A public purchasing body equips technical colleges and railway repair workshops under one framework tender. Their lathes stand idle whenever nobody is free to load them. It needs a machine-tending station: a collaborative robot arm on a cabinet with parts drawers.

Staff must restock it without entering the arm's side while the lathe runs. The finished part should leave the chuck, and the next blank enter, in one visit. There is no fence, so a person approaching on the arm's side must stop it. Loss of power or air must drop neither arm nor workpiece. Workshops differ, so other grippers must fit, and local technicians must be able to exchange a joint. Coolant splashes and oil mist are normal. The station may be fixed to a concrete floor.

The maker builds automation equipment. It has fabrication, machining, finishing and assembly shops, and the usual suppliers of castings, forgings, extrusions, mouldings, printed parts, springs, electronics and drives.

| Need | Target or limit |
|---|---|
| Volume | 300 a year |
| Payload at tool face | 30 kg |
| Tool interface | ISO 9409-1-80-6-M8 |
| Reach, shoulder to wrist centre | at least 1,150 mm |
| Joint speed | at least 100°/s |
| Turn of base and tool axes, lines connected | at least 300° each way |
| Stock of steel blanks, 50 mm diameter × 90 mm | at least 120 |
| Round work gripped | 50 to 90 mm |
| Load in each drawer | at least 80 kg |
| Cabinet without arm, drawers shut | within 1,350 × 1,050 × 1,250 mm |
| Total mass | at most 550 kg |
| Lifted by fork tines | 100 × 40 mm |
| Supply | 230 V, arm 750 W mean; air 6 bar |
| Arm protection | IP54 |
| Exchange of one joint | at most 4 h, hand tools |

---

**1. Restocking from the far side**

Drawers that open one way only would make staff reach under the arm to fill them. I use drawers that run through the cabinet, 684 mm to either side. A tray holds 6 × 6 blanks. Three trays give 108, so there are four, with 144.

At each side of a drawer a latch bar drops over hardened 8 mm pins. With a drawer out on the arm's side, the locating notch and guide slot leave 0.13 mm of play together. Shafts with forked levers lift all four corners by 10 mm, whichever handle is raised.

**2. Where the shoulder stands**

The arm stands on a 20 mm plate that leans 30° toward the open drawers. This puts the shoulder 118 mm further out than a level plate would, just over the cabinet's face. A point at wrist height over the farthest nest of the lowest drawer then lies about 1.15 m from the shoulder. A level plate makes that 1.23 m. The price is that J1 now carries half of the gravity moment (sin 30°).

The links are 637, 503.7 and 159.3 mm, together 1,300 mm.

**3. What each joint must hold**

With the wrist bent for the longest lever, the tool face lies √(159.3² + 154.3²) = 222 mm from J4, 725 mm from J3 and 1,362 mm from J2. The 30 kg alone give:

| Joint | Payload moment | Motor × 161 × 0.7 | Gear average / peak | Brake × 161 |
|---|---|---|---|---|
| J2 | 401 N·m | 620 | 586 / 738 | 1,046 |
| J3 | 214 N·m | 304 | 281 / 433 | 563 |
| J4 | 65 N·m | 85 | 64 / 107 | 161 |

With the arm's own weight I estimate 292 N·m at J3 and 73 N·m at J4. Both exceed the average rating. J2 has 185 N·m left for the links, and I estimate that they need somewhat more. That rating is a mean over the time in which a gear turns, so the arm may not work on and on in this pose. It may wait there: at rest the peak ratings count, of which J3 and J4 use about two thirds, while J2 has 738 − 401 = 337 N·m for the links. The brakes hold more still, and must take over in a long wait, as the motors have little to spare: J2's leaves the links 620 − 401 = 219 N·m. J1 shares J2's size. J5 sees 45 N·m and J6 almost none, so both share J4's size.

A planetary gearbox with 3 arcminutes of backlash would let the tool move 1.2 mm at 1,362 mm. Strain wave gears avoid that. With the flexspline fixed, a 160 to 1 set turns 161 to 1, so 120°/s asks about 3,200 rpm of the large motors.

**4. One joint, three sizes**

Each joint is a hollow cartridge: gear with crossed roller bearing, frameless motor, spring-applied brake, two encoders and a drive board. The brake falls when power fails.

Central drives would send six sets of motor, brake and encoder wires through J1. Boards in the joints need ten leads: 48 V, two 24 V rails, returns and a data pair. On the large joints, a spreader and post lead 17 W to the housing, about 39 K at 2.3 K/W.

**5. Joints that come apart**

A bolted flange would have a whole ring of screws to undo. Instead, two flanges with sloping backs are drawn together by a two-piece clamp ring with two screws. Eight face teeth carry the torque. At 738 N·m, each large tooth takes 738 / 0.0673 / 8 = 1,370 N on 7.5 × 2 mm, or 91 MPa. A356 bears that only in temper T6, with a yield near 165 MPa, which the parts list must still name. A rubber band with greased lips covers each of the ten rings.

**6. Stiff links at 300 a year**

Tubes are turned from 6061 hollow bar. The upper one is 144 mm across with an 11 mm wall, and its bending lowers the payload by about 0.2 mm. The housings are knees and tees with closed-in rooms. A sand core forms these, where a die would need collapsing cores, so they are cast in A356 with walls of 4 to 6 mm. Lids and caps are moulded ABS with snap lips and O-rings.

**7. One visit to the chuck**

A single gripper would have to put the finished part away before fetching a blank. Two parallel grippers sit at right angles on a roof-shaped adapter, and half a turn of J6 swaps them. Sliding fingers set the opening from 100 to 56 mm, and each jaw closes 8 mm more.

At 275 N a jaw and friction of 0.15, the pair holds 82 N. A 50 mm blank weighs 14 N, but a solid one of 90 × 90 mm weighs 44 N. That is short of the twofold hold usual in the trade, so stronger grippers are needed, sized for the arm's hardest stop. At rest 2 × 44 / (2 × 0.15) = 293 N a jaw would do; what the stop adds, and whether larger bodies still clear the drawers, has to be worked out. Check valves keep the grip if air fails, and bistable valves stay as they are if power does.

**8. Air past the elbow**

Four 3 mm hoses make a bundle 7.2 mm across. Beside the bus, the bores of J1 and J2 leave 7.7 mm and the wrists 7.9 mm. The elbow leaves only 5.2 mm, so there the air goes round outside in a conduit.

**9. A cabinet that stays upright**

Four drawers out with 80 kg each tip it with 4 × 80 × 9.81 × 0.352 = 1,105 N·m. The stretched payload adds 409 N·m. The cabinet resists with at most 428 × 9.81 × 0.332 = 1,394 N·m, so four M16 anchors are compulsory. The far two hold 2 × 20,000 × 0.664 = 26,560 N·m.

The frame is welded S235 sheet. A laser scanner in the plinth's corner looks through the gap under the deck, along the arm's side and the door end. How far out it must stop the arm, given reach and stopping time, has to be worked out. The controller rides on a drawer on the staff side, cooled by a fan with filters. The vent in the drawer's front lacks one and must get it, against oil mist.

**Making**

- Steel sheet: laser-cut and bent, then welded and powder coated. The door is punched for its many equal holes. Raw edges can cut hands, so all are broken by brushing before the sheet is bent.
- Lock pin holes: reamed through the welded frame.
- Castings: milled at the couplings, gear seat and lid opening.
- Joint shafts, flanges and carriers: turned, with the running seats finished together.
- Cable guides and grommet hood: printed in PA12, without moulds.
- Trays: routed from HDPE.
- Bought: gears, motors, brakes, bearings, slides, grippers, scanner, controller and valves.

**Assembly and service**

1. Build each motor in its carrier, join it to its gear, add encoders and board, and screw the cartridge into its housing.
2. Weld and coat the frame, then fit slides, drawers, controller, top and door.
3. Set the anchors, lower and level the cabinet, and tighten the nuts.
4. Clamp the arm together from the foot outward, threading and plugging the lines and sliding on each band before the next link. Fit the lids.
5. Fit grippers and conduit, close the duct and the pedestal, set the arm's safety-rated limits, and test them and every stop.

To change a joint, pull the mains plugs, shut off the air and vent it on both sides of the non-return valve, prop up the arm beyond the joint, open its lid, free plugs and hoses, pull back the bands and undo two clamp rings. The new joint brings its own encoders: set its zero, and test the arm's safety-rated limits and every stop again before work goes on.

**Check against the brief**

The model that follows still lacks the stronger grippers of section 7, the vent's filter of section 9, and the second scanner and the short heat posts named below; all of them hold up its release.

- Volume: the processes suit 300 a year; not costed.
- Payload 30 kg: held at rest in the worst pose, for long on the brakes. Constant work there would exceed the average ratings of J2, J3 and J4, so the mean over a full working cycle is to be checked against them. Motion under peak torque is to be tested.
- Tool interface: met, six M8 on an 80 mm circle, recess 50 mm, pin 8 mm.
- Reach: met, 1,300 mm against 1,150 mm.
- Speed: the slowest joints are wound for 120°/s; to be tested under load.
- Turn: laid out for 360° each way. Hoses bend tightly near the ends and are wear parts; life to be tested.
- Stock: met, 144 nests for 120 blanks; the arm's access to every one of them is to be tested with the stronger grippers.
- Grip: missed. The fingers span about 45 to 100 mm, but heavy work is held too weakly, and holding it at speed is to be tested.
- Drawer load: 80 kg plus roughly 30 kg of drawer on slides rated at 150 kg; met.
- Size: met, 1,210 × 910 × 1,117 mm over sockets, handles and hood, within 1,350 × 1,050 × 1,250 mm.
- Mass: 495.5 kg by estimate, less than a tenth under the limit and before these changes; to be weighed.
- Forks: met, 107 × 73 mm clear beside the levelling screws, and 49 mm high over the anchors.
- Supply: 230 V and 6 bar met; 750 W mean to be tested.
- IP54 and the 4 h exchange: to be tested.

Weak spots, each open until its change is drawn:

- The power bridges of the elbow and wrist boards may reach 154 and 165 °C, against a limit of 150 °C. A post past the board's edge, as in the large joints, has no room here. Short ones under the boards must lead the heat to the motor carriers and keep the bridges well below that limit, which is missed until then. Their places beside brakes and encoder rings, and the temperature that they leave, have to be worked out.
- Current shunts are read through the ground plane; each needs its own pair of sense tracks.
- Coupling teeth can seat on tips and roots at once; the gaps of one flange in each pair must be cut deeper.
- Caps have sharp inner corners, to be rounded, and a thin edge, to be thickened.
- The scanner does not watch the staff side, nor the end with the sockets, and the arm could reach both. Safety-rated limits in the controller keep it off the staff side, so that it can work during restocking; whether staff can still reach it over the top is to be checked. At the end with the sockets nobody who approaches stops the arm: there the need is missed. A second scanner in the plinth's opposite corner must cover that end. On a seat like the first one's it would stand 8 mm too high for the deck, and the riser that must be cut back for it carries the deck there. Seat, riser and the way of both scanners into the one safeguard input have to be worked out.

design.py (build123d, millimetres) builds the pieces and their assembly, and ends with product, the parts list, where each made piece names the folder of its shop programs. Its other words: bodies: what moves as one, the first standing still; joins: how the copies of a body hold; joints: a tree, each at 0 in the pose drawn; stops: copies that meet at the end of a range; loops: pins that close a linkage; couples: gears, screws, belts and cables; order: each copy with the way it comes from, and how far; show: about six seconds of the product at work; stands: false if it is held, hung or bolted down; mounted: what a wall, door or bench holds; carries: the load of its use; yearly: how many are made in a year; spec: the ratings, loads, sizes and flows of such a product; drives: what moves each axis; tools: tool points with their payload; harnesses: wires and cables with their ends, holds and runs, cut to length. Part 1 of 6:

FILE: design.py
"""Machine-tending station: a 30 kg six-axis collaborative arm with a double gripper, on a pass-through drawer cabinet."""

from functools import cache
from itertools import cycle
from math import atan2, cos, degrees, hypot, radians, sin, sqrt, tan
from types import SimpleNamespace

from build123d import *


# ---- Arm: axes
BASE_AT, BASE_TILT = (140, -243, 996), 30
SHOULDER_HEIGHT, UPPER_ARM, FOREARM, WRIST_SIDE, WRIST_LINK, TOOL_LINK = 236.3, 637, 503.7, 201, 159.3, 154.3
POSE = (-89, -44.5, 103.5, -14.5, -92, 93)  # J1 to J6, from the stretched arm with its tool socket toward the housing of J5
RATIO = 160

# ---- Arm: what all joints share
TEETH, TOOTH_HALF, TOOTH_PLAY, FLANK = 8, 1, 0.02, 10  # face teeth and sloping backs of the coupling flanges
NECK_FILLET = 1.5  # at the root of a cast coupling's neck
BAND, RUNNING_GAP, CLAMP_SLIT = 1.5, 0.5, 3  # rubber band over each clamp ring
LIP_PRESS, LIP_NOTCH, LIP_ROOT = 0.3, 0.5, 0.7  # the sealing lip under each edge of a band
LID_LEAN, CAP_LEAN, CAP_WALL, RIM, LID_SEAM = 21, 31, 2.5, 7, 0.5
LID_CORD, LID_GROOVE, LID_SQUEEZED, LID_LAND, LID_BARB = 2, 2.6, 1.6, 4.5, 0.4  # O-ring and snap bead
LID_LEAD, LID_LEAD_ANGLE, LID_LEAD_EDGE = 1.3, 20, 0.3  # the O-ring's lead-in to ISO 3601-2: length, slope, and the radius that its edges are broken to
LID_SHOULDER, LID_SHOULDER_WIDTH = 0.7, 1  # under a lid, it pushes the O-ring past the lead-in
LID_RECESS, LID_RING_Z = LID_SHOULDER + LID_GROOVE, -LID_SHOULDER - LID_GROOVE / 2
BEARING_WIDTH, SPIGOT, REAR_WALL, BOARD_T = 7, 3, 9, 1.6
WAVE_HEIGHT, PILOT, SEAT_PLAY = 1.6, 1.5, 0.1  # preload washer under the front bearing; the carrier's pilot in the gear
CENTRING = 0.005  # radial play of the pilots and bearing seats that centre the wave generator
SEAL_PLATE_T, SEAL_PLATE_BACK = 1.5, 0.8  # the wall between the gear's grease and the motor
TUBE_BEARING_WIDTH, TUBE_BOSS, READING_GAP = 4, 4, 1.4  # the cable tube's rear bearing and its seat in the flange; encoder rings to board
SPLINES, SPLINE_WIDTH, SPLINE_ROOT, SPLINE_TIP = 12, 3, 1.8, 2.8  # of the brake's hub, over the journal
CARTRIDGE_SCREW, CARTRIDGE_SEAT, CARTRIDGE_PIN = 12, 2, 10  # two M3 hold the cartridge together, a pin of 3 clocks it in its housing
GEAR_CORD, GEAR_GROOVE, GEAR_SQUEEZED = 1.5, 2, 1.2  # O-ring between housing and gear
LEAD_ANGLE, BRAKE_ANGLE, SPACER_ANGLES, BRAKE_SCREW_ANGLES = 35, -10, (75, 180, 285), (110, 225, 325)
TUBE_MOUTH, BUSH_DEPTH, BRIDGE_CLEAR, BRIDGE_TOP = -TUBE_BOSS - 1.5, 2.5, 3, 6  # the bushes at the cable tube's ends, and the bridge over the board
PITCH = {3: 0.5, 4: 0.7, 5: 0.8, 6: 1, 8: 1.25, 10: 1.5, 12: 1.75}
CLEAR = {3: 3.4, 4: 4.5, 5: 5.5, 6: 6.6, 8: 9, 10: 11}
COUNTERBORE = {3: 6, 4: 8, 5: 10, 6: 11, 8: 15, 10: 22}
PIN_PRESS, SMALL_PIN_PRESS, CLINCH_HOLE = 7.98, 2.98, 8.7  # holes for pressed pins 8 m6 and 3 m6, and for a self-clinching nut M6


def polar(radius, angles):
    return [(radius * cos(radians(a)), radius * sin(radians(a))) for a in angles]


def circle_of(radius, count, start=0):
    return polar(radius, [start + 360 * k / count for k in range(count)])


class Size(SimpleNamespace):
    """One size of joint. z runs from the coupling's face into the housing, x along the side branch. Inner sizes are"""

    def __init__(s, **sizes):
        super().__init__(**sizes)
        s.rim_root = s.rim + (s.rim_r - s.neck_r) * tan(radians(FLANK))
        s.throat_r, s.end_wall = s.bore_r - s.wall, 2 * s.wall
        s.carrier_z = s.flange + s.gear_length
        s.seat_z = s.carrier_z + s.carrier_flange
        s.stack_z = s.carrier_z + 3 + s.winding
        s.wall_z = s.stack_z + s.stack + s.winding + 2
        s.brake_z = s.wall_z + REAR_WALL
        s.board_z = s.brake_z + s.spacer
        s.brake_top = s.board_z - 11
        s.shaft_end = s.brake_top + TUBE_BEARING_WIDTH
        s.ring_z, s.ring_top = s.shaft_end + 2, s.board_z - READING_GAP
        s.bearing_z = s.flange + SPIGOT - BEARING_WIDTH
        s.washer_z, s.rear_z = s.bearing_z - WAVE_HEIGHT, s.brake_z - BEARING_WIDTH
        s.cam_z = s.flange + 6
        s.groove_z = s.flange + 7
        s.pilot_r = s.gear_circle - 4
        s.plate_r, s.plate_z = s.pilot_r - 2, s.carrier_z + SEAL_PLATE_BACK
        s.shaft_seal_z = s.plate_z - SEAL_PLATE_T - s.shaft_seal[1]
        s.carrier_screws, s.carrier_pin = polar(s.gear_circle, (90, 270)), [(s.gear_circle, 0)]
        s.gear_holes = circle_of(s.gear_circle, s.screws, 180 / s.screws)
        s.flange_holes = circle_of(s.flange_circle, s.screws, 180 / s.screws)
        s.brake_holes = polar(s.brake_r - 4, BRAKE_SCREW_ANGLES)
        s.spacer_holes = polar(s.spacer_r, SPACER_ANGLES)
        s.lead_hole = polar(s.lead_r, [LEAD_ANGLE])


LARGE = Size(name="Large", r=88, gap=7.5, cross=142, branch=127, wall=6, crotch=18, crown=88, ledge=18, step_r=70,
             rim_r=71, neck_r=66.5, bore_r=61, rim=3.5, clamp_m=5, clamp_seat=12, clamp_screw=25, clamp_r=78.5,
             flange=16, flange_m=6, flange_circle=57, flange_seat=8, flange_screw=16, screws=20,
             gear=40, pitch_r=50.8, race_r=65, roller=8, ring_length=27, gear_r=82, gear_length=40, brim=4, cam=17, seal=5, gear_m=5, gear_circle=76, gear_screw=55,
             motor=115, stack=32, winding=6.5, stator_bore=87, rotor_bore=72, slots=24, carrier_flange=6, carrier_r=62, lead_r=50, lead_d=12,
             journal=40, land=48, shaft_seal=(62, 7), shaft_bore=30, tube=25, tube_bore=22, tube_bearing=32, brake_r=42, spacer=35, spacer_r=47, output_ring=27.5, motor_ring=31.5,
             board_r=54, board_hole=13, cap_cut=43, cap_top=64, opening=60, rated=586, peak=738, speed=120, amps=34.5, gauge=12, brake_watts=10, wave=0.6,
             bush=22, bundle=6.5, bus_x=0, hoses_x=7, rear_tie=14, front_tie=37)
MEDIUM = Size(name="Medium", r=73, gap=7, cross=118, branch=93, wall=5, crotch=4, crown=46, ledge=15, step_r=58,
              rim_r=59, neck_r=55, bore_r=50, rim=3.2, clamp_m=4, clamp_seat=10, clamp_screw=20, clamp_r=65,
              flange=13, flange_m=5, flange_circle=46, flange_seat=7, flange_screw=12, screws=20,
              gear=32, pitch_r=40.6, race_r=53, roller=6, ring_length=22, gear_r=68, gear_length=33, brim=3.5, cam=14, seal=4, gear_m=4, gear_circle=63, gear_screw=45,
              motor=85, stack=26, winding=5.5, stator_bore=63, rotor_bore=51, slots=18, carrier_flange=5, carrier_r=52, lead_r=36.5, lead_d=9,
              journal=30, land=38, shaft_seal=(50, 7), shaft_bore=24, tube=20, tube_bore=17, tube_bearing=27, brake_r=36, spacer=30, spacer_r=47, output_ring=27.5, motor_ring=31.5,
              board_r=54, board_hole=13, cap_cut=44, cap_top=71, opening=48, rated=281, peak=433, speed=150, amps=21, gauge=14, brake_watts=10, wave=0.5)
SMALL = Size(name="Small", r=51, gap=5.5, cross=86, branch=WRIST_LINK - 86, wall=4, crotch=11, crown=30, ledge=12, step_r=39.5,
             rim_r=40, neck_r=37, bore_r=33, rim=2.5, clamp_m=3, clamp_seat=8, clamp_screw=16, clamp_r=44.8,
             flange=9, flange_m=3, flange_circle=29, flange_seat=5, flange_screw=8, screws=16,
             gear=20, pitch_r=25.4, race_r=34.5, roller=4, ring_length=15, gear_r=47, gear_length=22, brim=2.5, cam=9, seal=3, gear_m=3, gear_circle=43, gear_screw=30,
             motor=70, stack=10, winding=5, stator_bore=51, rotor_bore=40, slots=18, carrier_flange=4, carrier_r=38, lead_r=30, lead_d=6,
             journal=25, land=32, shaft_seal=(42, 5), shaft_bore=18, tube=15, tube_bore=12, tube_bearing=21, brake_r=28, spacer=25, spacer_r=32, output_ring=14.5, motor_ring=18.5,
             board_r=37, board_hole=7.5, cap_cut=34, cap_top=52, opening=29, rated=64, peak=107, speed=210, amps=8.2, gauge=20, brake_watts=6, wave=0.4,
             bush=12, bundle=4, bus_x=-4, hoses_x=2, rear_tie=11, front_tie=10)
JOINT_SIZES = (LARGE, LARGE, MEDIUM, SMALL, SMALL, SMALL)
# The bridges of J1 and J2 lose 17 W at rated torque. A gap pad, a spreader and a post lead it to the motor carrier and so to the housing, 2.3 K/W in all
HEAT_X, HEAT_Y, POST_Y, POST_STEP_Y, POST_STEP, SPREADER_T, PAD_T = (-28, 6), (15, 64), 43.5, 55, 30, 8, 3.4
HEAT_PAD, POST_HEIGHT, POST_SEAT, POST_SCREW = (-27, 4, 15.5, 37.5), LARGE.spacer + BOARD_T + PAD_T, 12, 20
POST_SCREWS, SPREADER_SCREWS = ([(x, y) for x in (-20, -2)] for y in (49.5, 59.5))
BASE_TEE = SimpleNamespace(size=LARGE, top=70, top_r=85, waist_r=78, blend=25, opening=70)  # J1 and J6 end in a flat lid
WRIST_TEE = SimpleNamespace(size=SMALL, top=39, top_r=46.5, waist_r=43, blend=12, opening=36)
ARM_SIDE = LARGE.cross + LARGE.branch
FOREARM_SIDE = WRIST_SIDE - WRIST_LINK
BEND_IN, BEND_OUT, BEND_CROTCH = ARM_SIDE - MEDIUM.cross - FOREARM_SIDE, 86, 4
UPPER_TUBE = UPPER_ARM - LARGE.branch - MEDIUM.branch
FORE_TUBE = FOREARM - BEND_OUT - SMALL.branch
FLARE_LIP, UPPER_FLARE, UPPER_R, FORE_FLARE, FORE_R, FORE_BORE_R = 22, 140, 72, 160, 53, 47
FOOT_R, FOOT_HEIGHT, FOOT_RIM, FOOT_SEAT, FOOT_HOLLOW = 122.5, SHOULDER_HEIGHT - LARGE.cross, 16, 30, 84
FOOT_BOLTS, FOOT_PINS = circle_of(105, 6), circle_of(105, 2, 90)  # six M10 on 210, two pins of 8
FOOT_PIN_HOLE, FOOT_PIN_PLAY = 8.05, 1  # the second pin stands in a radial slot, with this play each way
FOOT_EARTH_ANGLE = 220  # an M8 thread in the rim, for an earth strap
SOCKET_PLATE_Z, SOCKET_PLATE_SCREWS, SOCKET_TIE = 8, circle_of(76, 3, 30), 34

# ---- Tool flange, ISO 9409-1-80-6-M8; z runs from the coupling of J6 toward the tool
TOOL_R, TOOL_LENGTH, TOOL_RECESS = 50, TOOL_LINK - SMALL.cross, 50
TOOL_BOLTS, TOOL_PIN = circle_of(40, 6), [(0, 40)]
SENSOR_Z, SENSOR_TOP, SENSOR_R, SENSOR_BORE, TOOL_ROOM, TOOL_FLOOR = 12, 30, 46.5, 40, 34, 56
SENSOR_INNER, SENSOR_OUTER = circle_of(26.5, 6), circle_of(41, 6, 30)
TOOL_SOCKET_Z, TOOL_SOCKET_ANGLE = 48, -90
TOOL_SPACER_R, TOOL_BOARD_HALF = 28.5, 33
TOOL_SPACERS = circle_of(TOOL_SPACER_R, 2, TOOL_SOCKET_ANGLE + 90)

# ---- Double gripper; z runs from the tool face, or along a gripper from where the two axes meet
VEE_Z, VEE_ANGLE, VEE_FACE, VEE_HALF, VEE_WIDTH, ADAPTER_T = 18, 45, 40, 22, 42, 10
GRIPPER_NECK, GRIPPER_WING, GRIPPER_TOP, GRIPPER_HALF, GRIPPER_SIDE = 30, 74, 88, 46, VEE_WIDTH / 2 - 0.05
GRIPPER_SCREWS, GRIPPER_PORTS, SIDE_PORTS = [(-16, 14), (16, -14)], [(-10, 49), (10, 49)], [(22, 52), (22, 65)]
SWITCH_SLOTS, GRIPPER_COVER_T = (-8, 8), 1.5  # slots for piston switches along the gripper's side; the plate over its jaw guide
ADAPTER_BOLTS = [spot for spot in TOOL_BOLTS if abs(spot[1]) > VEE_WIDTH / 2]
JAW_FROM, JAW_TO, JAW_STROKE, JAW_TOP, JAW_SCREWS = 12, 44, 8, 90, [(17, 0), (28, 0)]
RAIL_FROM, RAIL_TO, RAIL_WIDTH, RAIL_TOP, RAIL_SEAT, RAIL_CHAMFER = 9, 87, 32, 110, 13, 2
RAIL_STEP, RAIL_RELIEF, RAIL_FLUTE, FLUTE_DEPTH = 48, 8, (11, 15), 1.5
FINGER_X, FINGER_SIDE, FINGER_WIDTH, FINGER_ROOT, FINGER_TIP, FINGER_SEAT = 70, 30, 28, 123, 204, 19
FINGER_PAD, PAD_LENGTH, FINGER_PITCH, FINGER_BORE = 5, 26, 16, 9
FINGER_SCREWS = [(side * FINGER_PITCH / 2, 0) for side in (-1, 1)]
CARRIER_LENGTH, CARRIER_WIDTH, CARRIER_TOP, CHEEK_LENGTH, CHEEK_DEPTH, CARRIER_PLAY = 36, 44, 125, 28, 16, 0.1
# The fingers are set by hand from 100 to 56 apart and close by 16 more; their hollows grip round work of 45 to 100.
FINGER_SETTING, CARRIER_NUT = 22, (26, 10, 5)  # the two screws in a finger's tip and a nut bar clamp it and its carrier on the slot of the rail
RAIL_MARKS = [(RAIL_TO - 6 - k * FINGER_SETTING / 2, y) for k in range(7) for y in (-10, 10)]  # two rows of holes to set the carriers by
MARK_D, MARK_DEPTH = 4, 4
RAIL_SLOT_X, RAIL_SLOT = FINGER_X - FINGER_SETTING / 2, FINGER_SETTING + FINGER_PITCH + 5.04
NUT_WAY = (FINGER_X - FINGER_SETTING - CARRIER_NUT[0] / 2 - 0.5, RAIL_STEP + 8, -CARRIER_NUT[1] / 2 - 0.2, CARRIER_NUT[1] / 2 + 0.2)
HOOK_X, HOOK_Z, HOOK_T, HOOK_CORNER = (-56, 28), (19, 92), 22, 4
HOOK_SCREWS, HOOK_THREADS = [(-12, 30), (12, 30)], [(x, z) for x in (-20, -4) for z in (64, 80)]
POCKET_ROOM, POCKET_DEPTH = 5.5, 19.5  # the block covers the elbows in the second gripper's side

# ---- Conduit and hoses
CONDUIT_D, STRAP_WIDTH, STRAP_T, HOLDER_REACH = 28.5, 13, 2, 106
FITTING_REACH, ELBOW_HEIGHT, ELBOW_SWIVEL = 16, 13, -40
PASS_M, PASS_PITCH, PASS_THREAD, PASS_TAPPED, PASS_COLLAR, PASS_SPOT = 16, 1.5, 8, 11, 20, 22  # the couplings that pass the four hoses through a wall
FOOT_PASS = [(27, 0)]
UPPER_PASS, FORE_PASS, TOOL_PASS = (83.5, 90, 28), (51, -25, 255), (48.5, 120, 42)  # their spot faces: radius, angle and height
CONDUIT_RISE, CONDUIT_REACH, CONDUIT_SWIVELS = 24, 40, (25, -95)
TEE_RISE, TEE_REACH, TEE_PITCH, TEE_SWIVEL = 9, 14, 10, -15
UPPER_STRAP, FORE_STRAP = (164, 71), (168, -90)  # along the tube, and the angle round it
CLIP_AIMS = [(-10, 0), (20, 15)]  # swivel and tilt of the clips' ball inserts: they lead the loop past the elbow's end, so that it cannot wind up

# ---- Cabinet
LENGTH, HALF, HEIGHT, CORNER = 1185, 360, 1075, 58
TOP_T, GRID, GRID_X0 = 12, 45, 30
UNDER_TOP = HEIGHT - TOP_T
NOTCH_X, NOTCH_Y = 440, -135
GRIP_DEPTH, GRIP_INNER, GRIP_OUTER, GRIP_Z = 37, 174, 215, 1013  # the recess over the door
LAMP_HOLE = (1135, 262)
SKIRT_Z, PLINTH_Z, BASE_Z, BASE_T, SKIRT_T = 20, 126, 38, 12, 3
SKIRT_SEAM = -170
FORKS, FORK_WIDTH, FORK_T, FORK_NOTCH = (275, 750), 146, 4, 312
LEVELLERS = [(x - 45, y) for x in FORKS for y in (-332, 332)]
ANCHORS = [(x + 5, y) for x in FORKS for y in (-332, 332)]
ANCHOR_HEIGHT, ANCHOR_WASHER = 74, 3
RISER_X, RISER_HALF, RISER_T = (85, 1066), 300, 4
DECK_Z, PLATE_T, PANEL_T, DOOR_T, ARM_PLATE_T = 205, 6, 4, 2, 20
SPARE_THREADS, SPARE_DEPTH = circle_of(66, 4, 45) + circle_of(85, 4, 45) + [(x, y) for x in (-110, 170, 260) for y in (-90, 90)] + polar(128, (-46, -33)), 12  # in the arm plate, for other arms
FLOOR_Z = DECK_Z + PLATE_T
BAY, WALL_HALF = (446, 1066), 356
BAY_MID = sum(BAY) / 2
PARTITION_Y, PANEL_END = -125, 280
TOP_SCREWS = [(1110, -202.5), (1110, 22.5), (1110, 202.5), (390, -22.5), (390, 292.5)]  # from below
CABLE_HOLE, HOOD_BORE, CABLE_BORE, CABLE_Z = 22, 10.5, 14, 234
MOUNT_HEIGHT, HANGER_Y, SADDLE_REACH, SADDLE_THREAD = 6, 58, 20, 7
CABLE_WAYS = {"safety": (-274, -190), "scanner": (-247, -150), "hoses": (-220, -60), "trunk": (-193, 30), "air": (-166, 200), "supply": (-139, 260)}  # y in the inner and the service wall
LANES = {"mains": 95, "fan": 130, "signal": 162, "network": 200, "arm": 240, "trunk": 282, "safety": 314, "hoses": 345}  # x of the cables on the partition and over the controller
HANGERS = {lane: x for lane, x in LANES.items() if lane != "hoses"}
HANGER_SCREWS = [(x, HANGER_Y + SADDLE_REACH) for x in HANGERS.values()]
DUCT_Y, DUCT_HEIGHT, DUCT_T, DUCT_LID_T, DUCT_LIP = (-291, 278), 37, 3, 1.5, 14  # the cables cross the drawer bay in a flat duct
DUCT_LENGTH, DUCT_SCREWS = BAY[1] - BAY[0] - 2, [(x, DUCT_HEIGHT - 8) for x in (-240, 240)]

# ---- Drawers; z from the top of a slide, y from the middle of the drawer
SLIDE_TOPS = [928 - 203 * k for k in range(4)]
SLIDE_H, SLIDE_W, SLIDE_L, SLIDE_LUG, SLIDE_SCREWS = 50, 26, 720, 2.5, (-300, 0, 300)
SLIDE_SPARES = (-327, -277, 277, 327)
SHIM_T, SHIM_H = 1, 34  # under each cabinet rail; the fitter picks 0.5 to 2 to suit the welded bay
LOCK_Y, LOCK_Z, LOCK_D, LIFT = 342, 8, 8, 10
SLIDE_STROKE = LOCK_Y + 0.25  # of each half of a slide: its end stops leave the notch over the lock pin
LOCKS = [(y, LOCK_Z) for y in (-LOCK_Y, LOCK_Y)]
LOCK_BLOCK = (24, 14, 20)  # long, high, and out from the wall
DRAWER_OUT = [-2 * LOCK_Y, 0, 0, 0]
PAN_HALF, PAN_END, PAN_BOTTOM, PAN_TOP, PAN_T = (BAY[1] - BAY[0]) / 2 - SLIDE_W - SHIM_T, 368, -47, 54, 3
LATCH_GAP, LATCH_T, GUIDE_Z = 1, 3, 33
GUIDES = [(y, GUIDE_Z) for y in (-LOCK_Y, 0, LOCK_Y)]
PAN_HOLES = [(side * y, z) for side in (-1, 1) for y, z in ((260, 6.5), (285, -3.5))]
# Each sensor sees a screw on the latch bar, and only while the latch is down; the guide screws pass out of its range
TARGETS, TARGET_LENGTH, SENSOR_AT, SENSOR_LENGTH, SENSOR_HOLE = [(y, 46) for y in (-LOCK_Y, LOCK_Y)], 12, (-13, 42), 48, 18.5
# A shaft along each side, with a forked lever behind each front, makes all four corners of the latch rise, whichever handle is lifted
BALANCE_AT, BALANCE_D, BALANCE_HOLE = (262, 41), 12, 12.2
LEVER_ARM, LEVER_T, LEVER_HUB, LEVER_Y, LIFT_PIN_D, CROSS_PIN = 40, 10, 22, PAN_END + 1, 8, 4
LEVER_ANGLE = degrees(atan2(LIFT / 2, LEVER_ARM))
LIFT_PIN = (BALANCE_AT[0] - LEVER_ARM, BALANCE_AT[1] - LIFT / 2)
BALANCE_HOLES, LIFT_PINS = ([(side * x, z) for side in (1, -1)] for x, z in (BALANCE_AT, LIFT_PIN))
FRONT_Y, FRONT_BOTTOM, FRONT_TOP, FRONT_RETURN = 395, 20, 118, 25
FRONT_SCREWS = [(FRONT_Y - 15, z) for z in (37, 103)]
HANDLE_Z, HANDLE_HOLES = 85, 180
TRAY, TRAY_T, TRAY_SCREWS = (540, 665), 9.5, [(x, y) for x in (-250, 250) for y in (-312, 312)]
BLANK_D, BLANK_H = 50, 90
NEST_PITCH, ROW_PITCH, FIRST_ROW = 82, 97, -285
LOWER_ROW_PITCH = NEST_PITCH  # in the lower drawers the last row lies further out, where the double gripper clears the handle above
NESTS, LOWER_NESTS = ([(NEST_PITCH * (i - 2.5), FIRST_ROW + pitch * j) for j in range(6) for i in range(6)] for pitch in (ROW_PITCH, LOWER_ROW_PITCH))
FINISHED, PICK_LIFT = 14, 60

# ---- Door, service room and controller drawer
DOOR_EDGE, DOOR_TOP = 1084, UNDER_TOP - 2
HINGE_AT, HINGE_Z, DOOR_SWING = (1078, 361), [SLIDE_TOPS[k] + 83 for k in (3, 1, 0)], 100
LATCH_Z, LATCH_BARREL, TONGUE_DEPTH, RIB_Z = (312, 995), 26, 18, (420, 880)
DOOR_LATCH, LEVER_LATCH = SimpleNamespace(above=20, below=20, half=18, screw=48, dish=28), SimpleNamespace(above=16, below=130, half=14, screw=168, dish=20)
VENT, VENT_PITCH, VENT_ROW, VENT_Z = 13, 29, 15.5, 240
LINER_SPOTS = [(0, 540), (-190, 742), (190, 742)]
DIN_Z, DIN_LENGTH, DIN_SCREWS = (400, 610, 815), 520, (-250, 0, 250)
SUPPLY_Y = 150
SCANNER_AT = (1121, -296)
SCANNER_SCREWS = [(-25, 0), (25, 0)]
IO_AT, COVER_AT, IO_SIZE, IO_LAP, COVER_T = (-240, 400), (-240, 792), (210, 290), 18, 3  # two openings give a straight way to all that is in the pedestal
IO_SCREWS = [(u, v) for u in (-96, 96) for v in (-110, 110)]
IO_MAINS, IO_M12, IO_RJ45, IO_AIR = [(-30, 75), (30, 75)], [(-40, 20), (0, 20), (40, 20)], [(-25, -25), (25, -25)], [(0, -72)]
IO_EARTH = (-60, -60)
RACK_Z, RACK_Y, RACK_L, RACK_SCREWS, RACK_OUT = 268, 125, 450, (-140, 140), 440
RACK_X = (PANEL_T + SLIDE_W, NOTCH_X - SLIDE_W)
RACK_FLOOR, RACK_BACK, RACK_LATCH, RACK_KEEPER_SCREW = 216, -108, (30, 1020), (30, 292.5)
RACK_VENT, PENDANT_PINS, PIN_SPIGOT = (200, 650), [(195, 1000), (245, 1000)], 6  # a spigot places each pin in the sheet, and is welded from inside
PENDANT, PENDANT_TOP, PENDANT_GAP, KEYHOLE = (300, 231, 50), 1030, 10.5, 14  # on the operator's side
PENDANT_CABLE, CORD_GRIP, CORD_HOLE = 6.5, (385, 240), 16
PEG_AT, PEG_D, PEG_LENGTH, COIL_R, COIL_PITCH, COIL_TURNS = (220, 745), 14, 50, 130, 7.5, 5  # the pendant's cable hangs in a coil
COIL_AT = (PEG_AT[0], PEG_AT[1] + (PEG_D + PENDANT_CABLE) / 2 + 0.75 - COIL_R)
CONTROLLER, CONTROLLER_X = (254, 449, 460), 200
CONTROLLER_SCREWS = [(148, 295), (298, 295), (88, 360), (88, 560)]
CONTROLLER_SPARES = [(38, 690), (88, 760), (88, 960), *((368, z) for z in (360, 560, 760, 960))]  # they take other controllers
STANDOFF = 15  # keeps the controller off the vent in the drawer's front
CONTROLLER_FACE = HALF - DOOR_T - STANDOFF
# Air comes in by that vent and a filter low in the machine's side; a fan behind a second filter draws about 60 m3/h, so 150 W warm the room by 7.5 K
AIR_Y, AIR_Z, AIR_HOLE, FILTER, FILTER_T, FAN, FAN_T, FAN_HUB = -40, (400, 900), 114, 150, 12, 120, 25, 42
FILTER_SCREWS, FAN_SCREWS = ([(u * pitch / 2, v * pitch / 2) for u in (-1, 1) for v in (-1, 1)] for pitch in (135, 105))
HOOD_X, HOOD_Y, HOOD_H = (48, 212), (-133, -52), 42
HOOD_SCREWS, HOOD_SLOT = [(72, -100), (188, -100)], (84, 178, -118, -66)
GROMMETS = [sum(HOOD_X) / 2 + 31 * (k - 1.5) for k in range(4)]


# ======== Ways of drawing

UP = (Align.CENTER, Align.CENTER, Align.MIN)
CUT = Mode.SUBTRACT


def outline(points, plane=Plane.XY, corner=0):
    """A closed outline. A third number is the radius of an arc that ends at that point, positive if it runs clockwise."""
    with BuildSketch(plane) as sketch:
        with BuildLine():
            for a, b in zip(points, [*points[1:], points[0]]):
                RadiusArc(a[:2], b[:2], b[2]) if len(b) > 2 else Line(a[:2], b[:2])
        make_face()
        if corner:
            fillet(sketch.vertices(), corner)
    return sketch.sketch


def turn(profile, plane=Plane.XY, mode=Mode.ADD):
    """Revolves a half section (radius, height) about the plane's normal."""
    revolve(outline(profile, Plane(plane.origin, plane.x_dir, -plane.y_dir)), Axis(plane.origin, plane.z_dir), mode=mode)


def prism(points, z0, z1, plane=Plane.XY, mode=Mode.ADD, corner=0):
    extrude(outline(points, plane.offset(z0), corner), z1 - z0, dir=plane.z_dir, mode=mode)


def block(x0, x1, y0, y1, z0, z1, plane=Plane.XY, mode=Mode.ADD, corner=0):
    prism([(x0, y0), (x1, y0), (x1, y1), (x0, y1)], z0, z1, plane, mode, corner)


def rounds(d, z0, z1, points=((0, 0),), plane=Plane.XY, mode=Mode.ADD):
    with Locations(*[plane.location * Pos(x, y, min(z0, z1)) for x, y in points]):
        Cylinder(d / 2, abs(z1 - z0), align=UP, mode=mode)


def holes(d, z0, z1, points=((0, 0),), plane=Plane.XY):
    rounds(d, z0, z1, points, plane, CUT)


def tapped(m, z0, z1, points, plane=Plane.XY):
    """Blind threads from z0 to z1, with the core hole running on under the tap."""
    holes(m, z0, z1, points, plane)
    holes(m - PITCH[m], z1, z1 + 2 * PITCH[m] * (1 if z1 > z0 else -1), points, plane)


def reamed(d, z0, z1, points):
    """Blind holes for pins, with the drilled hole running on under the reamer."""
    holes(d, z0, z1, points)
    holes(round(d - 0.2, 1), z1, z1 + (0.6 if z1 > z0 else -0.6), points)


def ring_profile(r0, r1, z0, z1, edge=0):
    if not edge:
        return [(r0, z0), (r1, z0), (r1, z1), (r0, z1)]
    return [(r0, z0 + edge), (r0 + edge, z0), (r1 - edge, z0), (r1, z0 + edge), (r1, z1 - edge), (r1 - edge, z1), (r0 + edge, z1), (r0, z1 - edge)]


def turned(profile):
    with BuildPart() as part:
        turn(profile)
    return part.part


# ======== Couplings: two toothed flanges with sloping backs, in a two-piece clamp ring


def coupling_rim(s, z=0, way=1):
    """The outside of a coupling flange whose face lies at z, from the tips of its teeth to the end of its neck."""
    points = [(s.rim_r - 0.3, -TOOTH_HALF), (s.rim_r, 0.3 - TOOTH_HALF), (s.rim_r, s.rim), (s.neck_r, s.rim_root), (s.neck_r, s.gap)]
    return [(r, z + way * h) for r, h in points][::way]


def tooth_gap(s):
    """One gap between the face teeth, with its play, as seen on the face."""
    half = radians(90 / TEETH)
    points = [(r, side * (r * tan(half) + TOOTH_PLAY)) for r, side in ((s.bore_r - 2, -1), (s.rim_r + 1, -1), (s.rim_r + 1, 1), (s.bore_r - 2, 1))]
    return [(x * cos(half) - y * sin(half), x * sin(half) + y * cos(half)) for x, y in points]


def cut_teeth(s, face):
    gap = outline(tooth_gap(s))
    with BuildSketch(face.offset(-TOOTH_HALF)) as gaps:
        with PolarLocations(0, TEETH):
            add(gap)
    extrude(gaps.sketch, 3, dir=face.z_dir, mode=CUT)


MOUTH = Plane((0, 0, 0), (1, 0, 0), (0, 0, -1))


def branch_face(branch, cross):
    return Plane((branch, 0, cross), (0, 0, 1), (1, 0, 0))


def add_coupling(s, face):
    """A cast coupling has a thick neck with a round root"""
    root = [(s.neck_r + NECK_FILLET, -s.gap - 1), (s.neck_r + NECK_FILLET, -s.gap), (s.neck_r, NECK_FILLET - s.gap, NECK_FILLET)]
    turn([(0, TOOTH_HALF), (0, -s.gap - 1), *root, *coupling_rim(s, 0, -1)[1:]], face)
    holes(2 * s.bore_r, -TOOTH_HALF - 0.5, 2, plane=face)
    holes(2 * s.throat_r, -s.gap - s.end_wall - 2, 0, plane=face)
    cut_teeth(s, face)


def end_room(s, face):
    """Ends the room behind a coupling, with a haunch from the end wall to the shell"""
    inner = face.offset(-s.gap - s.end_wall)
    split(bisect_by=inner, keep=Keep.BOTTOM)
    turn([(s.r - 2 * s.wall - 1, 1), (s.r + 2 * s.wall, -4 * s.wall), (s.r + 2 * s.wall, 1)], inner, CUT)


def clamp_profile(s):
    half, inner, floor = s.gap - RUNNING_GAP, s.neck_r + 0.6, s.rim_r + 0.5
    flank = lambda r: s.rim + (s.rim_r - r) * tan(radians(FLANK))
    side = [(floor, flank(floor)), (inner, flank(inner)), (inner, half), (s.r - BAND - 0.4, half), (s.r - BAND, half - 0.4)]
    return side + [(r, -z) for r, z in side[::-1]]


def clamp_half(s):
    """Two of these make a ring: each has a thread at one end and a screw's seat at the other"""
    across = Plane((0, 0, 0), (1, 0, 0), (0, 1, 0))
    with BuildPart() as clamp:
        turn(clamp_profile(s))
        split(bisect_by=across.offset(CLAMP_SLIT / 2))
        holes(CLEAR[s.clamp_m], 0, s.clamp_seat, [(s.clamp_r, 0)], across)
        holes(COUNTERBORE[s.clamp_m], s.clamp_seat, s.r, [(s.clamp_r, 0)], across)
        block(s.clamp_r, s.r, -COUNTERBORE[s.clamp_m] / 2, COUNTERBORE[s.clamp_m] / 2, s.clamp_seat, s.r, across, CUT)
        tapped(s.clamp_m, 0, s.clamp_screw - s.clamp_seat + 1.5, [(-s.clamp_r, 0)], across)
    return clamp.part


def band(s):
    """Seals a coupling: a greased lip bears on the shoulder at each side, and is drawn into it as far as it presses."""
    half, inner, tip = s.gap - RUNNING_GAP / 2, s.r - BAND, s.gap + LIP_PRESS
    side = [(s.r, half - 0.4), (s.r - 0.4, half), (inner + 0.2, tip), (inner, tip - 0.2), (inner + LIP_NOTCH, half - LIP_ROOT), (inner, half - LIP_ROOT)]
    return turned(side + [(r, -z) for r, z in side[::-1]])


# ======== Housings, lids and caps


def leaning(s, lean, distance):
    """A plane over the crossing of a housing's axes that is high on the side of the branch."""
    normal = Vector(-sin(radians(lean)), 0, cos(radians(lean)))
    return Plane(Vector(0, 0, s.cross) + normal * distance, (normal.Z, 0, -normal.X), normal)


def flat_seat(t):
    """The seat of a flat lid, about the barrel's axis."""
    return leaning(t.size, LID_LEAN, t.top - CAP_WALL).shift_origin(Axis.Z)


@cache
def knee(r, z0, cross, x1, crotch, crown, wall=0):
    """A smooth knee from a circle about z at z0 to a circle about the branch at x1; with wall, the room inside it."""
    size, turns = r - wall, [radians(15 * k) for k in range(7)]
    inner = [Vector(r + crotch - (crotch + wall) * cos(a), 0, cross - r - crotch + (crotch + wall) * sin(a)) for a in turns]
    outer = [Vector(crown - r - (crown - wall) * cos(a), 0, cross + r - crown + (crown - wall) * sin(a)) for a in turns]
    step = (outer[1] - outer[0]).length
    before, after, rails = round((outer[0].Z - z0) / step), round((x1 - outer[-1].X) / step), []
    for first, bend, last in (((size, 0, z0), inner, (x1, 0, cross - size)), ((-size, 0, z0), outer, (x1, 0, cross + size))):
        first, last = Vector(first), Vector(last)
        rails.append([first + (bend[0] - first) * (k / before) for k in range(before)] + bend + [bend[-1] + (last - bend[-1]) * ((k + 1) / after) for k in range(after)])
    ovals = []
    for a, b in zip(*rails):
        plane = Plane((a + b) / 2, a - b, (a - b).cross(Vector(0, 1, 0)))
        ovals.append(Wire([Edge.make_ellipse(max((a - b).length / 2, size + 0.001), size, plane, *arc) for arc in ((75, 285), (285, 360), (0, 75))]))
    return Solid.make_loft(ovals)


@cache
def tee(name, wall=0):
    """A tapered barrel with a waisted branch blended into it; with wall, the room inside it."""
    t = {"base": BASE_TEE, "wrist": WRIST_TEE}[name]
    s = t.size
    end, top = s.branch - s.gap, s.cross + t.top + s.r / 2 + 6
    with BuildPart() as body:
        turn([(0, s.gap), (s.r - wall, s.gap), (t.top_r - wall, top), (0, top)], Plane.XY.rotated((0, 0, 180)))
        sweep_r = (end**2 + (s.r - t.waist_r) ** 2) / (2 * (s.r - t.waist_r))
        turn([(0, 0), (t.waist_r - wall, 0), (s.r - wall, end, sweep_r), (0, end)], Plane((0, 0, s.cross), (0, 0, -1), (1, 0, 0)))
        fillet(body.edges().filter_by(GeomType.BSPLINE), t.blend + wall)
    return body.part


def housing_form(s, name=None):
    """Skin, room, lid seat and opening of a knee housing, or of the tee housing of that name."""
    if name:
        t = {"base": BASE_TEE, "wrist": WRIST_TEE}[name]
        return tee(name), tee(name, s.wall), flat_seat(t), t.opening
    shape = (s.r, s.gap, s.cross, s.branch - s.gap, s.crotch, s.crown)
    return knee(*shape), knee(*shape, s.wall), leaning(s, CAP_LEAN, s.cap_cut), s.opening


def housing_room(s, name=None):
    """What the sand core leaves free behind the gear's seat."""
    _, room, seat, _ = housing_form(s, name)
    with BuildPart() as core:
        add(room)
        split(bisect_by=seat.offset(-RIM), keep=Keep.BOTTOM)
        split(bisect_by=Plane.XY.offset(s.seat_z + s.ledge))
        end_room(s, branch_face(s.branch, s.cross))
    return core.part


def gear_thread_end(s):
    return s.flange + 1 + s.gear_screw + 1.5


def lid_lead_in(opening):
    """The mouth of the O-ring's recess is wider than the ring before it is squeezed"""
    bore = opening + LID_SQUEEZED
    return [(bore + LID_LEAD * tan(radians(LID_LEAD_ANGLE)), 0), (bore, -LID_LEAD)]


def lid_ramp(opening):
    """The back of the rim slopes at 45 degrees, so that the lid's bead lets go when it is prised"""
    return [(opening + r, LID_BARB - r - LID_LAND) for r in (0.1, 1)]


def housing(s, name=None):
    skin, _, seat, opening = housing_form(s, name)
    room, bore, lead_in = housing_room(s, name), s.gear_r + SEAT_PLAY, lid_lead_in(opening)
    with BuildPart() as part:
        add(skin)
        split(bisect_by=seat, keep=Keep.BOTTOM)
        add(room, mode=CUT)
        turn([(0, 0), (bore + 0.8, 0), (bore + 0.8, s.gap), (bore, s.gap + 0.8), (bore, s.seat_z), (s.step_r, s.seat_z),
              (s.step_r, s.seat_z + s.ledge + 1), (0, s.seat_z + s.ledge + 1)], mode=CUT)  # the cartridge's seat
        holes(2 * (s.gear_r + GEAR_SQUEEZED), s.groove_z - GEAR_GROOVE / 2, s.groove_z + GEAR_GROOVE / 2)
        tapped(s.gear_m, s.seat_z, gear_thread_end(s), s.gear_holes)
        holes(3.1, s.seat_z, s.carrier_z + CARTRIDGE_PIN + 1, s.carrier_pin)
        add_coupling(s, branch_face(s.branch, s.cross))
        turn([(0, 1), (lead_in[0][0], 1), *lead_in, (opening + LID_SQUEEZED, -LID_RECESS), (opening + 0.1, -LID_RECESS), *lid_ramp(opening),
              (opening + 1, -RIM - 0.5), (0, -RIM - 0.5)], seat, CUT)  # service opening
    return part.part


def snap_lip(opening, moulded=False):
    """The ring under a lid: it carries the O-ring and snaps behind the housing's rim. Its groove is milled after moulding"""
    return [(opening - 1.7, 0), (opening - 1.4, -RIM), (opening - 0.3, -RIM), (opening + LID_BARB, -LID_LAND - 0.05),
            *([(opening + LID_BARB + 0.2, -LID_SHOULDER)] if moulded else [(opening, -LID_LAND - 0.05), (opening, -LID_SHOULDER)]),
            (opening + LID_SHOULDER_WIDTH, -LID_SHOULDER), (opening + LID_SHOULDER_WIDTH, 0)]


def lid(name, moulded=False):
    """Drawn on its seat."""
    skin, _, seat, opening = housing_form({"base": LARGE, "wrist": SMALL}[name], name)
    face = seat.to_local_coords(skin).split(Plane.XY).faces().filter_by(Plane.XY)[0]
    with BuildPart() as part:
        loft([face, Pos(0, 0, CAP_WALL) * face.transform_geometry(Matrix([[1 - 0.8 / opening, 0, 0, 0], [0, 1 - 0.8 / opening, 0, 0], [0, 0, 1, 0]]))])
        turn(snap_lip(opening, moulded))
        turn([(opening + 4, CAP_WALL), (opening + 4.4, CAP_WALL - LID_SEAM), (opening + 5.6, CAP_WALL - LID_SEAM), (opening + 6, CAP_WALL)], mode=CUT)  # the seam inside its rim
    return part.part


def cap_body(s, wall=0, below=0):
    """The corner of a knee over the lid's seat, flattened on top and drawn on that seat; with wall, the room under it."""
    corner = knee(s.r, s.gap, s.cross, s.branch - s.gap, s.crotch, s.crown, wall).split(leaning(s, CAP_LEAN, s.cap_cut - below))
    return leaning(s, CAP_LEAN, s.cap_cut).to_local_coords(corner.split(leaning(s, LID_LEAN, s.cap_top - wall), Keep.BOTTOM))


def cap(s, moulded=False):
    outside, middle, inside, lip = cap_body(s), cap_body(s, CAP_WALL / 2, RIM + 1), cap_body(s, CAP_WALL, 1), snap_lip(s.opening, moulded)
    with BuildPart() as collar:
        turn([*lip, (s.opening + 1.5, 36), (lip[0][0] - 0.9, 36)])
        add(middle, mode=Mode.INTERSECT)
    with BuildPart() as part:
        add(outside)
        add(inside, mode=CUT)
        add(collar.part)
    return part.part


def bend_form():
    shape = (MEDIUM.r, MEDIUM.gap, BEND_IN, BEND_OUT - MEDIUM.gap, BEND_CROTCH, MEDIUM.r)
    skin, inside = knee(*shape), knee(*shape, MEDIUM.wall)
    with BuildPart() as room:
        add(inside)
        for face in (MOUTH, branch_face(BEND_OUT, BEND_IN)):
            end_room(MEDIUM, face)
    return skin, room.part


def make_elbow_bend():
    skin, room = bend_form()
    with BuildPart() as part:
        add(skin)
        add(room, mode=CUT)
        add_coupling(MEDIUM, MOUTH)
        add_coupling(MEDIUM, branch_face(BEND_OUT, BEND_IN))
    return part.part


# ======== Foot and tubes


def foot_profile():
    s, top = LARGE, FOOT_HEIGHT
    return [(FOOT_HOLLOW + 0.5, 0), (FOOT_R - 1, 0), (FOOT_R, 1), (FOOT_R, FOOT_RIM), (s.r, top - s.gap - 4, 300), (s.r, top - s.gap), *coupling_rim(s, top, -1),
            (s.bore_r, top + TOOTH_HALF), (s.bore_r, top - 20), (68, top - 30), (68, SOCKET_PLATE_Z), (FOOT_HOLLOW, SOCKET_PLATE_Z), (FOOT_HOLLOW, 0.5)]


FOOT_EARTH = Plane(Rot(0, 0, FOOT_EARTH_ANGLE) * Plane.YZ.offset(FOOT_R).location * Pos(0, FOOT_RIM / 2))


def make_foot():
    with BuildPart() as foot:
        turn(foot_profile())
        cut_teeth(LARGE, Plane.XY.offset(FOOT_HEIGHT))
        holes(CLEAR[10], 0, FOOT_SEAT, FOOT_BOLTS)
        holes(COUNTERBORE[10] + 4, FOOT_SEAT, FOOT_HEIGHT, FOOT_BOLTS)
        reamed(FOOT_PIN_HOLE, 0, 10, FOOT_PINS[:1])
        with BuildSketch():
            with Locations(FOOT_PINS[1]):
                SlotCenterToCenter(2 * FOOT_PIN_PLAY, FOOT_PIN_HOLE, rotation=90)
        extrude(amount=10, mode=CUT)
        tapped(8, 0, -12, [(0, 0)], FOOT_EARTH)
        tapped(4, SOCKET_PLATE_Z, SOCKET_PLATE_Z + 10, SOCKET_PLATE_SCREWS)
    return foot.part


def tube_profile(root, tip, length, flare, r, bore_r):
    drop, run = root.r - r, flare - FLARE_LIP
    return [(root.bore_r, -TOOTH_HALF), *coupling_rim(root), (root.r, root.gap), (root.r, FLARE_LIP), (r, flare, (run**2 + drop**2) / (2 * drop)),
            (r, flare + 50), (min(r, tip.r), length - tip.gap), *coupling_rim(tip, length, -1), (tip.bore_r, length + TOOTH_HALF),
            (tip.bore_r, length - 18), (bore_r, length - 40), (bore_r, flare), (root.bore_r, flare - 40)]


UPPER_TUBE_PROFILE = tube_profile(LARGE, MEDIUM, UPPER_TUBE, UPPER_FLARE, UPPER_R, LARGE.bore_r)
FORE_TUBE_PROFILE = tube_profile(MEDIUM, SMALL, FORE_TUBE, FORE_FLARE, FORE_R, FORE_BORE_R)


def pass_face(r, angle, z):
    return Plane((*polar(r, [angle])[0], z), (0, 0, 1), (*polar(1, [angle])[0], 0))


def cut_pass(spot, bore_r):
    """Spot face, thread and core hole for a hose coupling in a round wall"""
    face, wall = pass_face(*spot), spot[0] - bore_r + 2
    holes(PASS_SPOT, 0, 5, plane=face)
    holes(PASS_M, -min(wall, PASS_TAPPED), 0, plane=face)
    holes(PASS_M - PASS_PITCH, -wall, 0, plane=face)


def arm_tube(profile, root, tip, length, spot, bore_r):
    with BuildPart() as tube:
        turn(profile)
        cut_teeth(root, MOUTH)
        cut_teeth(tip, Plane.XY.offset(length))
        cut_pass(spot, bore_r)
    return tube.part


# ======== Joint cartridges


def bearing_r(s):
    """The seats that the outer rings of the rotor's bearings slide into."""
    return s.journal / 2 + 6 + CENTRING

def output_flange_profile(s):
    """The front bearing floats in its seat, against a wave washer."""
    back, tube, recess, spigot = s.flange + SPIGOT, s.tube / 2 + 0.5, s.flange_circle + COUNTERBORE[s.flange_m] / 2 + 1, s.pitch_r + 0.5 - CENTRING
    return [(tube, -TUBE_BOSS), (tube + 3, -TUBE_BOSS), (tube + 3, 1.5), (recess, 1.5), (recess, -TOOTH_HALF), *coupling_rim(s)[:-1], (s.neck_r, s.flange), (spigot, s.flange),
            (spigot, back - 0.5), (s.pitch_r, back), (bearing_r(s) + 0.5, back), (bearing_r(s), back - 0.5), (bearing_r(s), s.washer_z),
            (tube + 0.5, s.washer_z), (tube, s.washer_z - 0.5)]


def output_flange(s):
    with BuildPart() as flange:
        turn(output_flange_profile(s))
        cut_teeth(s, MOUTH)
        holes(CLEAR[s.flange_m], 0, s.flange, s.flange_holes)
        holes(COUNTERBORE[s.flange_m], 0, s.flange_seat, s.flange_holes)
    return flange.part


def cable_tube_profile(s):
    """Collar, seat in the output flange (0.04 tight), the body that the rear bearing carries, and the encoder ring's seat with its shoulder."""
    bore, seat, body, ring, front = s.tube_bore / 2, s.tube / 2 + 0.52, s.tube / 2 - CENTRING, s.tube / 2 - 0.5, TUBE_MOUTH
    return [(bore + 0.8, front), (seat + 1.2, front), (seat + 1.5, front + 0.3), (seat + 1.5, -TUBE_BOSS), (seat, -TUBE_BOSS), (seat, s.bearing_z - 2), (body, s.bearing_z - 1),
            (body, s.ring_z), (ring, s.ring_z), (ring, s.ring_top - 0.3), (ring - 0.3, s.ring_top), (bore + 0.3, s.ring_top), (bore, s.ring_top - 0.3), (bore, front + 0.8)]


def rotor_shaft_profile(s):
    """Front journal, wave generator's seat (0.05 tight), the seal's land, magnet ring's seat (bonded), the rear journal for bearing, brake hub and encoder, and in it the seat of the cable tube's bearing."""
    bore, journal, cam, magnet, end, seat = s.shaft_bore / 2, s.journal / 2 + 0.008, s.journal / 2 + 1.525, s.rotor_bore / 2 - 0.02, s.shaft_end, s.tube_bearing / 2 - 0.008
    return [(bore, s.bearing_z), (journal - 0.4, s.bearing_z), (journal, s.bearing_z + 0.4), (journal, s.flange + SPIGOT), (cam - 0.3, s.flange + SPIGOT), (cam, s.flange + SPIGOT + 1),
            (cam, s.cam_z + s.cam), (s.land / 2 - 0.5, s.cam_z + s.cam), (s.land / 2, s.cam_z + s.cam + 1), (s.land / 2, s.stack_z - 3), (s.land / 2 + 1, s.stack_z - 2, 1), (magnet + 1.5, s.stack_z - 2),
            (magnet + 1.5, s.stack_z), (magnet, s.stack_z), (magnet, s.stack_z + s.stack - 0.5), (magnet - 0.5, s.stack_z + s.stack), (cam, s.stack_z + s.stack), (cam, s.rear_z), (journal, s.rear_z),
            (journal, end - 0.4), (journal - 0.4, end), (seat + 0.3, end), (seat, end - 0.3), (seat, s.brake_top), (bore + 0.3, s.brake_top), (bore, s.brake_top - 0.3)]


def seal_plate_profile(s):
    """Shuts the grease in: bonded into the carrier all round, 1 clear of the flexspline's diaphragm, with a hub for the shaft seal."""
    seat, front, web = s.shaft_seal[0] / 2, s.shaft_seal_z, s.plate_z - SEAL_PLATE_T
    return [(seat + 0.4, front), (seat + 3, front), (seat + 3, web), (s.plate_r, web), (s.plate_r, s.plate_z - 0.3), (s.plate_r - 0.3, s.plate_z),
            (s.land / 2 + 1, s.plate_z), (s.land / 2 + 1, web), (seat, web), (seat, front + 0.6)]


def shaft_seal(s):
    """Its lip faces the gear, and is drawn into the shaft as far as it presses."""
    outer, lip, front, back = s.shaft_seal[0] / 2, s.land / 2 - 0.2, s.shaft_seal_z, s.shaft_seal_z + s.shaft_seal[1]
    return turned([(outer, front), (outer, back), (lip + 0.8, back), (lip, front + 1.5), (lip + 1, front + 0.5), (lip + 2, front + 0.5), (lip + 2, back - 1.5), (outer - 1.5, back - 1.5), (outer - 1.5, front)])


def carrier_profile(s):
    """A pilot centres it in the gear, and takes the seal plate. The rear bearing, shut in between a shoulder and the brake's face, takes the wave generator's thrust both ways."""
    stator, seat, pilot, front, plate = s.motor / 2 + 0.03, bearing_r(s), s.pilot_r - CENTRING, s.carrier_z - PILOT, s.plate_r + 0.02
    return [(plate + 0.3, front), (pilot - 0.3, front), (pilot, front + 0.3), (pilot, s.carrier_z), (s.gear_r - 0.02, s.carrier_z),
            (s.gear_r - 0.02, s.seat_z - 0.6), (s.gear_r - 0.6, s.seat_z), (s.carrier_r, s.seat_z),
            (s.carrier_r, s.brake_z - 0.5), (s.carrier_r - 0.5, s.brake_z), (seat + 0.3, s.brake_z), (seat, s.brake_z - 0.3), (seat, s.rear_z), (seat - 2, s.rear_z), (seat - 2, s.wall_z),
            (stator - 1.5, s.wall_z), (stator - 1.5, s.stack_z + s.stack), (stator, s.stack_z + s.stack), (stator, s.plate_z + 0.5), (stator + 0.5, s.plate_z), (plate, s.plate_z), (plate, front + 0.3)]


def carrier(s):
    with BuildPart() as part:
        turn(carrier_profile(s))
        holes(CLEAR[s.gear_m], s.carrier_z, s.seat_z, s.gear_holes)
        holes(CLEAR[3], s.carrier_z, s.seat_z, s.carrier_screws)
        holes(COUNTERBORE[3], s.seat_z - CARTRIDGE_SEAT, s.seat_z, s.carrier_screws)
        holes(SMALL_PIN_PRESS, s.carrier_z, s.seat_z, s.carrier_pin)
        holes(3, s.wall_z, s.brake_z, s.brake_holes)
        holes(3, s.wall_z, s.brake_z, s.spacer_holes) if s is not MEDIUM else tapped(3, s.brake_z, s.wall_z + 1, s.spacer_holes)
        holes(s.lead_d, s.wall_z, s.brake_z, s.lead_hole)
        if s is LARGE:
            holes(4, s.wall_z, s.brake_z, POST_SCREWS)
    return part.part


def race(s, side):
    """The vee of the crossed roller bearing in its inner (-1) or outer (1) ring."""
    z, reach = s.flange + s.ring_length - s.roller, s.roller * sqrt(0.5) + 0.03
    return [(s.race_r + side * 0.5, z - reach + 0.5), (s.race_r + side * reach, z), (s.race_r + side * 0.5, z + reach - 0.5)]


def flange_thread_end(s):
    return s.flange_seat + s.flange_screw + 1


def toothed_ring(s):
    inner, outer, back = s.pitch_r + 0.5, s.race_r - 0.5, s.flange + s.ring_length
    with BuildPart() as ring:
        turn([(inner, s.flange), (outer, s.flange), *race(s, -1), (outer, back), (inner, back)])
        holes(s.flange_m, s.flange, flange_thread_end(s), s.flange_holes)
    return ring.part


def outer_ring(s):
    front, back, lip = s.flange + 1, s.carrier_z - s.brim, s.race_r + s.seal
    with BuildPart() as ring:
        turn([(s.gear_r - 0.02, front), (lip, front), (lip, front + s.seal), (s.race_r + 0.5, front + s.seal), *race(s, 1), (s.race_r + 0.5, back), (s.gear_r - 0.02, back)])
        holes(CLEAR[s.gear_m], front, back, s.gear_holes)
        holes(3, back - 9, back, s.carrier_screws)
    return ring.part


def rollers(s):
    z, reach = s.flange + s.ring_length - s.roller, s.roller * sqrt(0.5)
    return turned([(s.race_r - reach, z), (s.race_r, z - reach), (s.race_r + reach, z), (s.race_r, z + reach)])


def lip_seal(s):
    front, back, outer, lip = s.flange + 1, s.flange + 1 + s.seal, s.race_r + s.seal, s.race_r - 0.48
    return turned([(outer, front), (outer, back), (outer - 1, back), (outer - 1, front + 1), (lip + 1.3, front + 1), (lip + 0.8, back), (lip, back - 0.5), (lip + 0.5, front)])


def flexspline(s):
    inner, front, back = s.pitch_r - 0.4, s.cam_z - 1, s.carrier_z
    with BuildPart() as hat:
        turn([(inner, front), (s.pitch_r + 0.4, front), (s.pitch_r + 0.4, front + s.cam + 1), (inner + 0.7, front + s.cam + 2), (inner + 0.7, back - 2.4), (s.race_r + 0.5, back - 2.4),
              (s.race_r + 0.5, back - s.brim), (s.gear_r - 0.02, back - s.brim), (s.gear_r - 0.02, back), (s.pilot_r, back), (s.pilot_r, back - 1.7), (inner, back - 1.7)])
        holes(CLEAR[s.gear_m], back - s.brim, back, s.gear_holes)
        holes(CLEAR[3], back - s.brim, back, s.carrier_screws)
    return hat.part


def wave_generator(s):
    bore, outer, z0, z1, ball = s.journal / 2 + 1.5, s.pitch_r - 0.45, s.cam_z, s.cam_z + s.cam, s.pitch_r / 5
    with BuildPart() as cam:
        turn(ring_profile(bore, outer, z0, z1, 0.5))
        for z in (z0, z1 - s.cam / 4):
            turn(ring_profile(outer - 1.5 - ball, outer - 1.5, z, z + s.cam / 4), mode=CUT)  # between the rings of its flexible bearing
    return cam.part


def winding_slots(s):
    inner, outer = s.stator_bore / 2 + 1.5, s.motor / 2 - 3
    with BuildSketch(Plane.XY.offset(s.stack_z)) as slots:
        with PolarLocations((inner + outer) / 2, s.slots):
            Rectangle(outer - inner, 3.4 * inner / s.slots)
    return slots.sketch


def stator(s):
    with BuildPart() as stack:
        turn(ring_profile(s.stator_bore / 2, s.motor / 2, s.stack_z, s.stack_z + s.stack))
        extrude(winding_slots(s), s.stack, mode=CUT)
    return stack.part


def windings(s):
    with BuildPart() as copper:
        extrude(winding_slots(s), s.stack)
        for z in (s.stack_z - s.winding, s.stack_z + s.stack):
            turn(ring_profile(s.stator_bore / 2 + 1, s.motor / 2 - 2.5, z, z + s.winding))
    return copper.part


def magnet_ring(s):
    return turned(ring_profile(s.rotor_bore / 2, s.stator_bore / 2 - 0.6, s.stack_z, s.stack_z + s.stack, 0.5))


def ball_row(r, width=BEARING_WIDTH):
    return [(r, width / 2 - 1), (r - width / 10, width / 2), (r, width / 2 + 1)]


def tube_bearing_inner(s):
    ring = ring_profile(s.tube / 2, s.tube / 2 + 1.1, 0, TUBE_BEARING_WIDTH, 0.2)
    return turned([*ring[:4], *ball_row(s.tube / 2 + 1.1, TUBE_BEARING_WIDTH), *ring[4:]])


def tube_bearing_outer(s):
    return turned([*ring_profile(s.tube / 2 + 1.15, s.tube_bearing / 2, 0, TUBE_BEARING_WIDTH, 0.2), *ball_row(s.tube / 2 + 1.15, TUBE_BEARING_WIDTH)[::-1]])
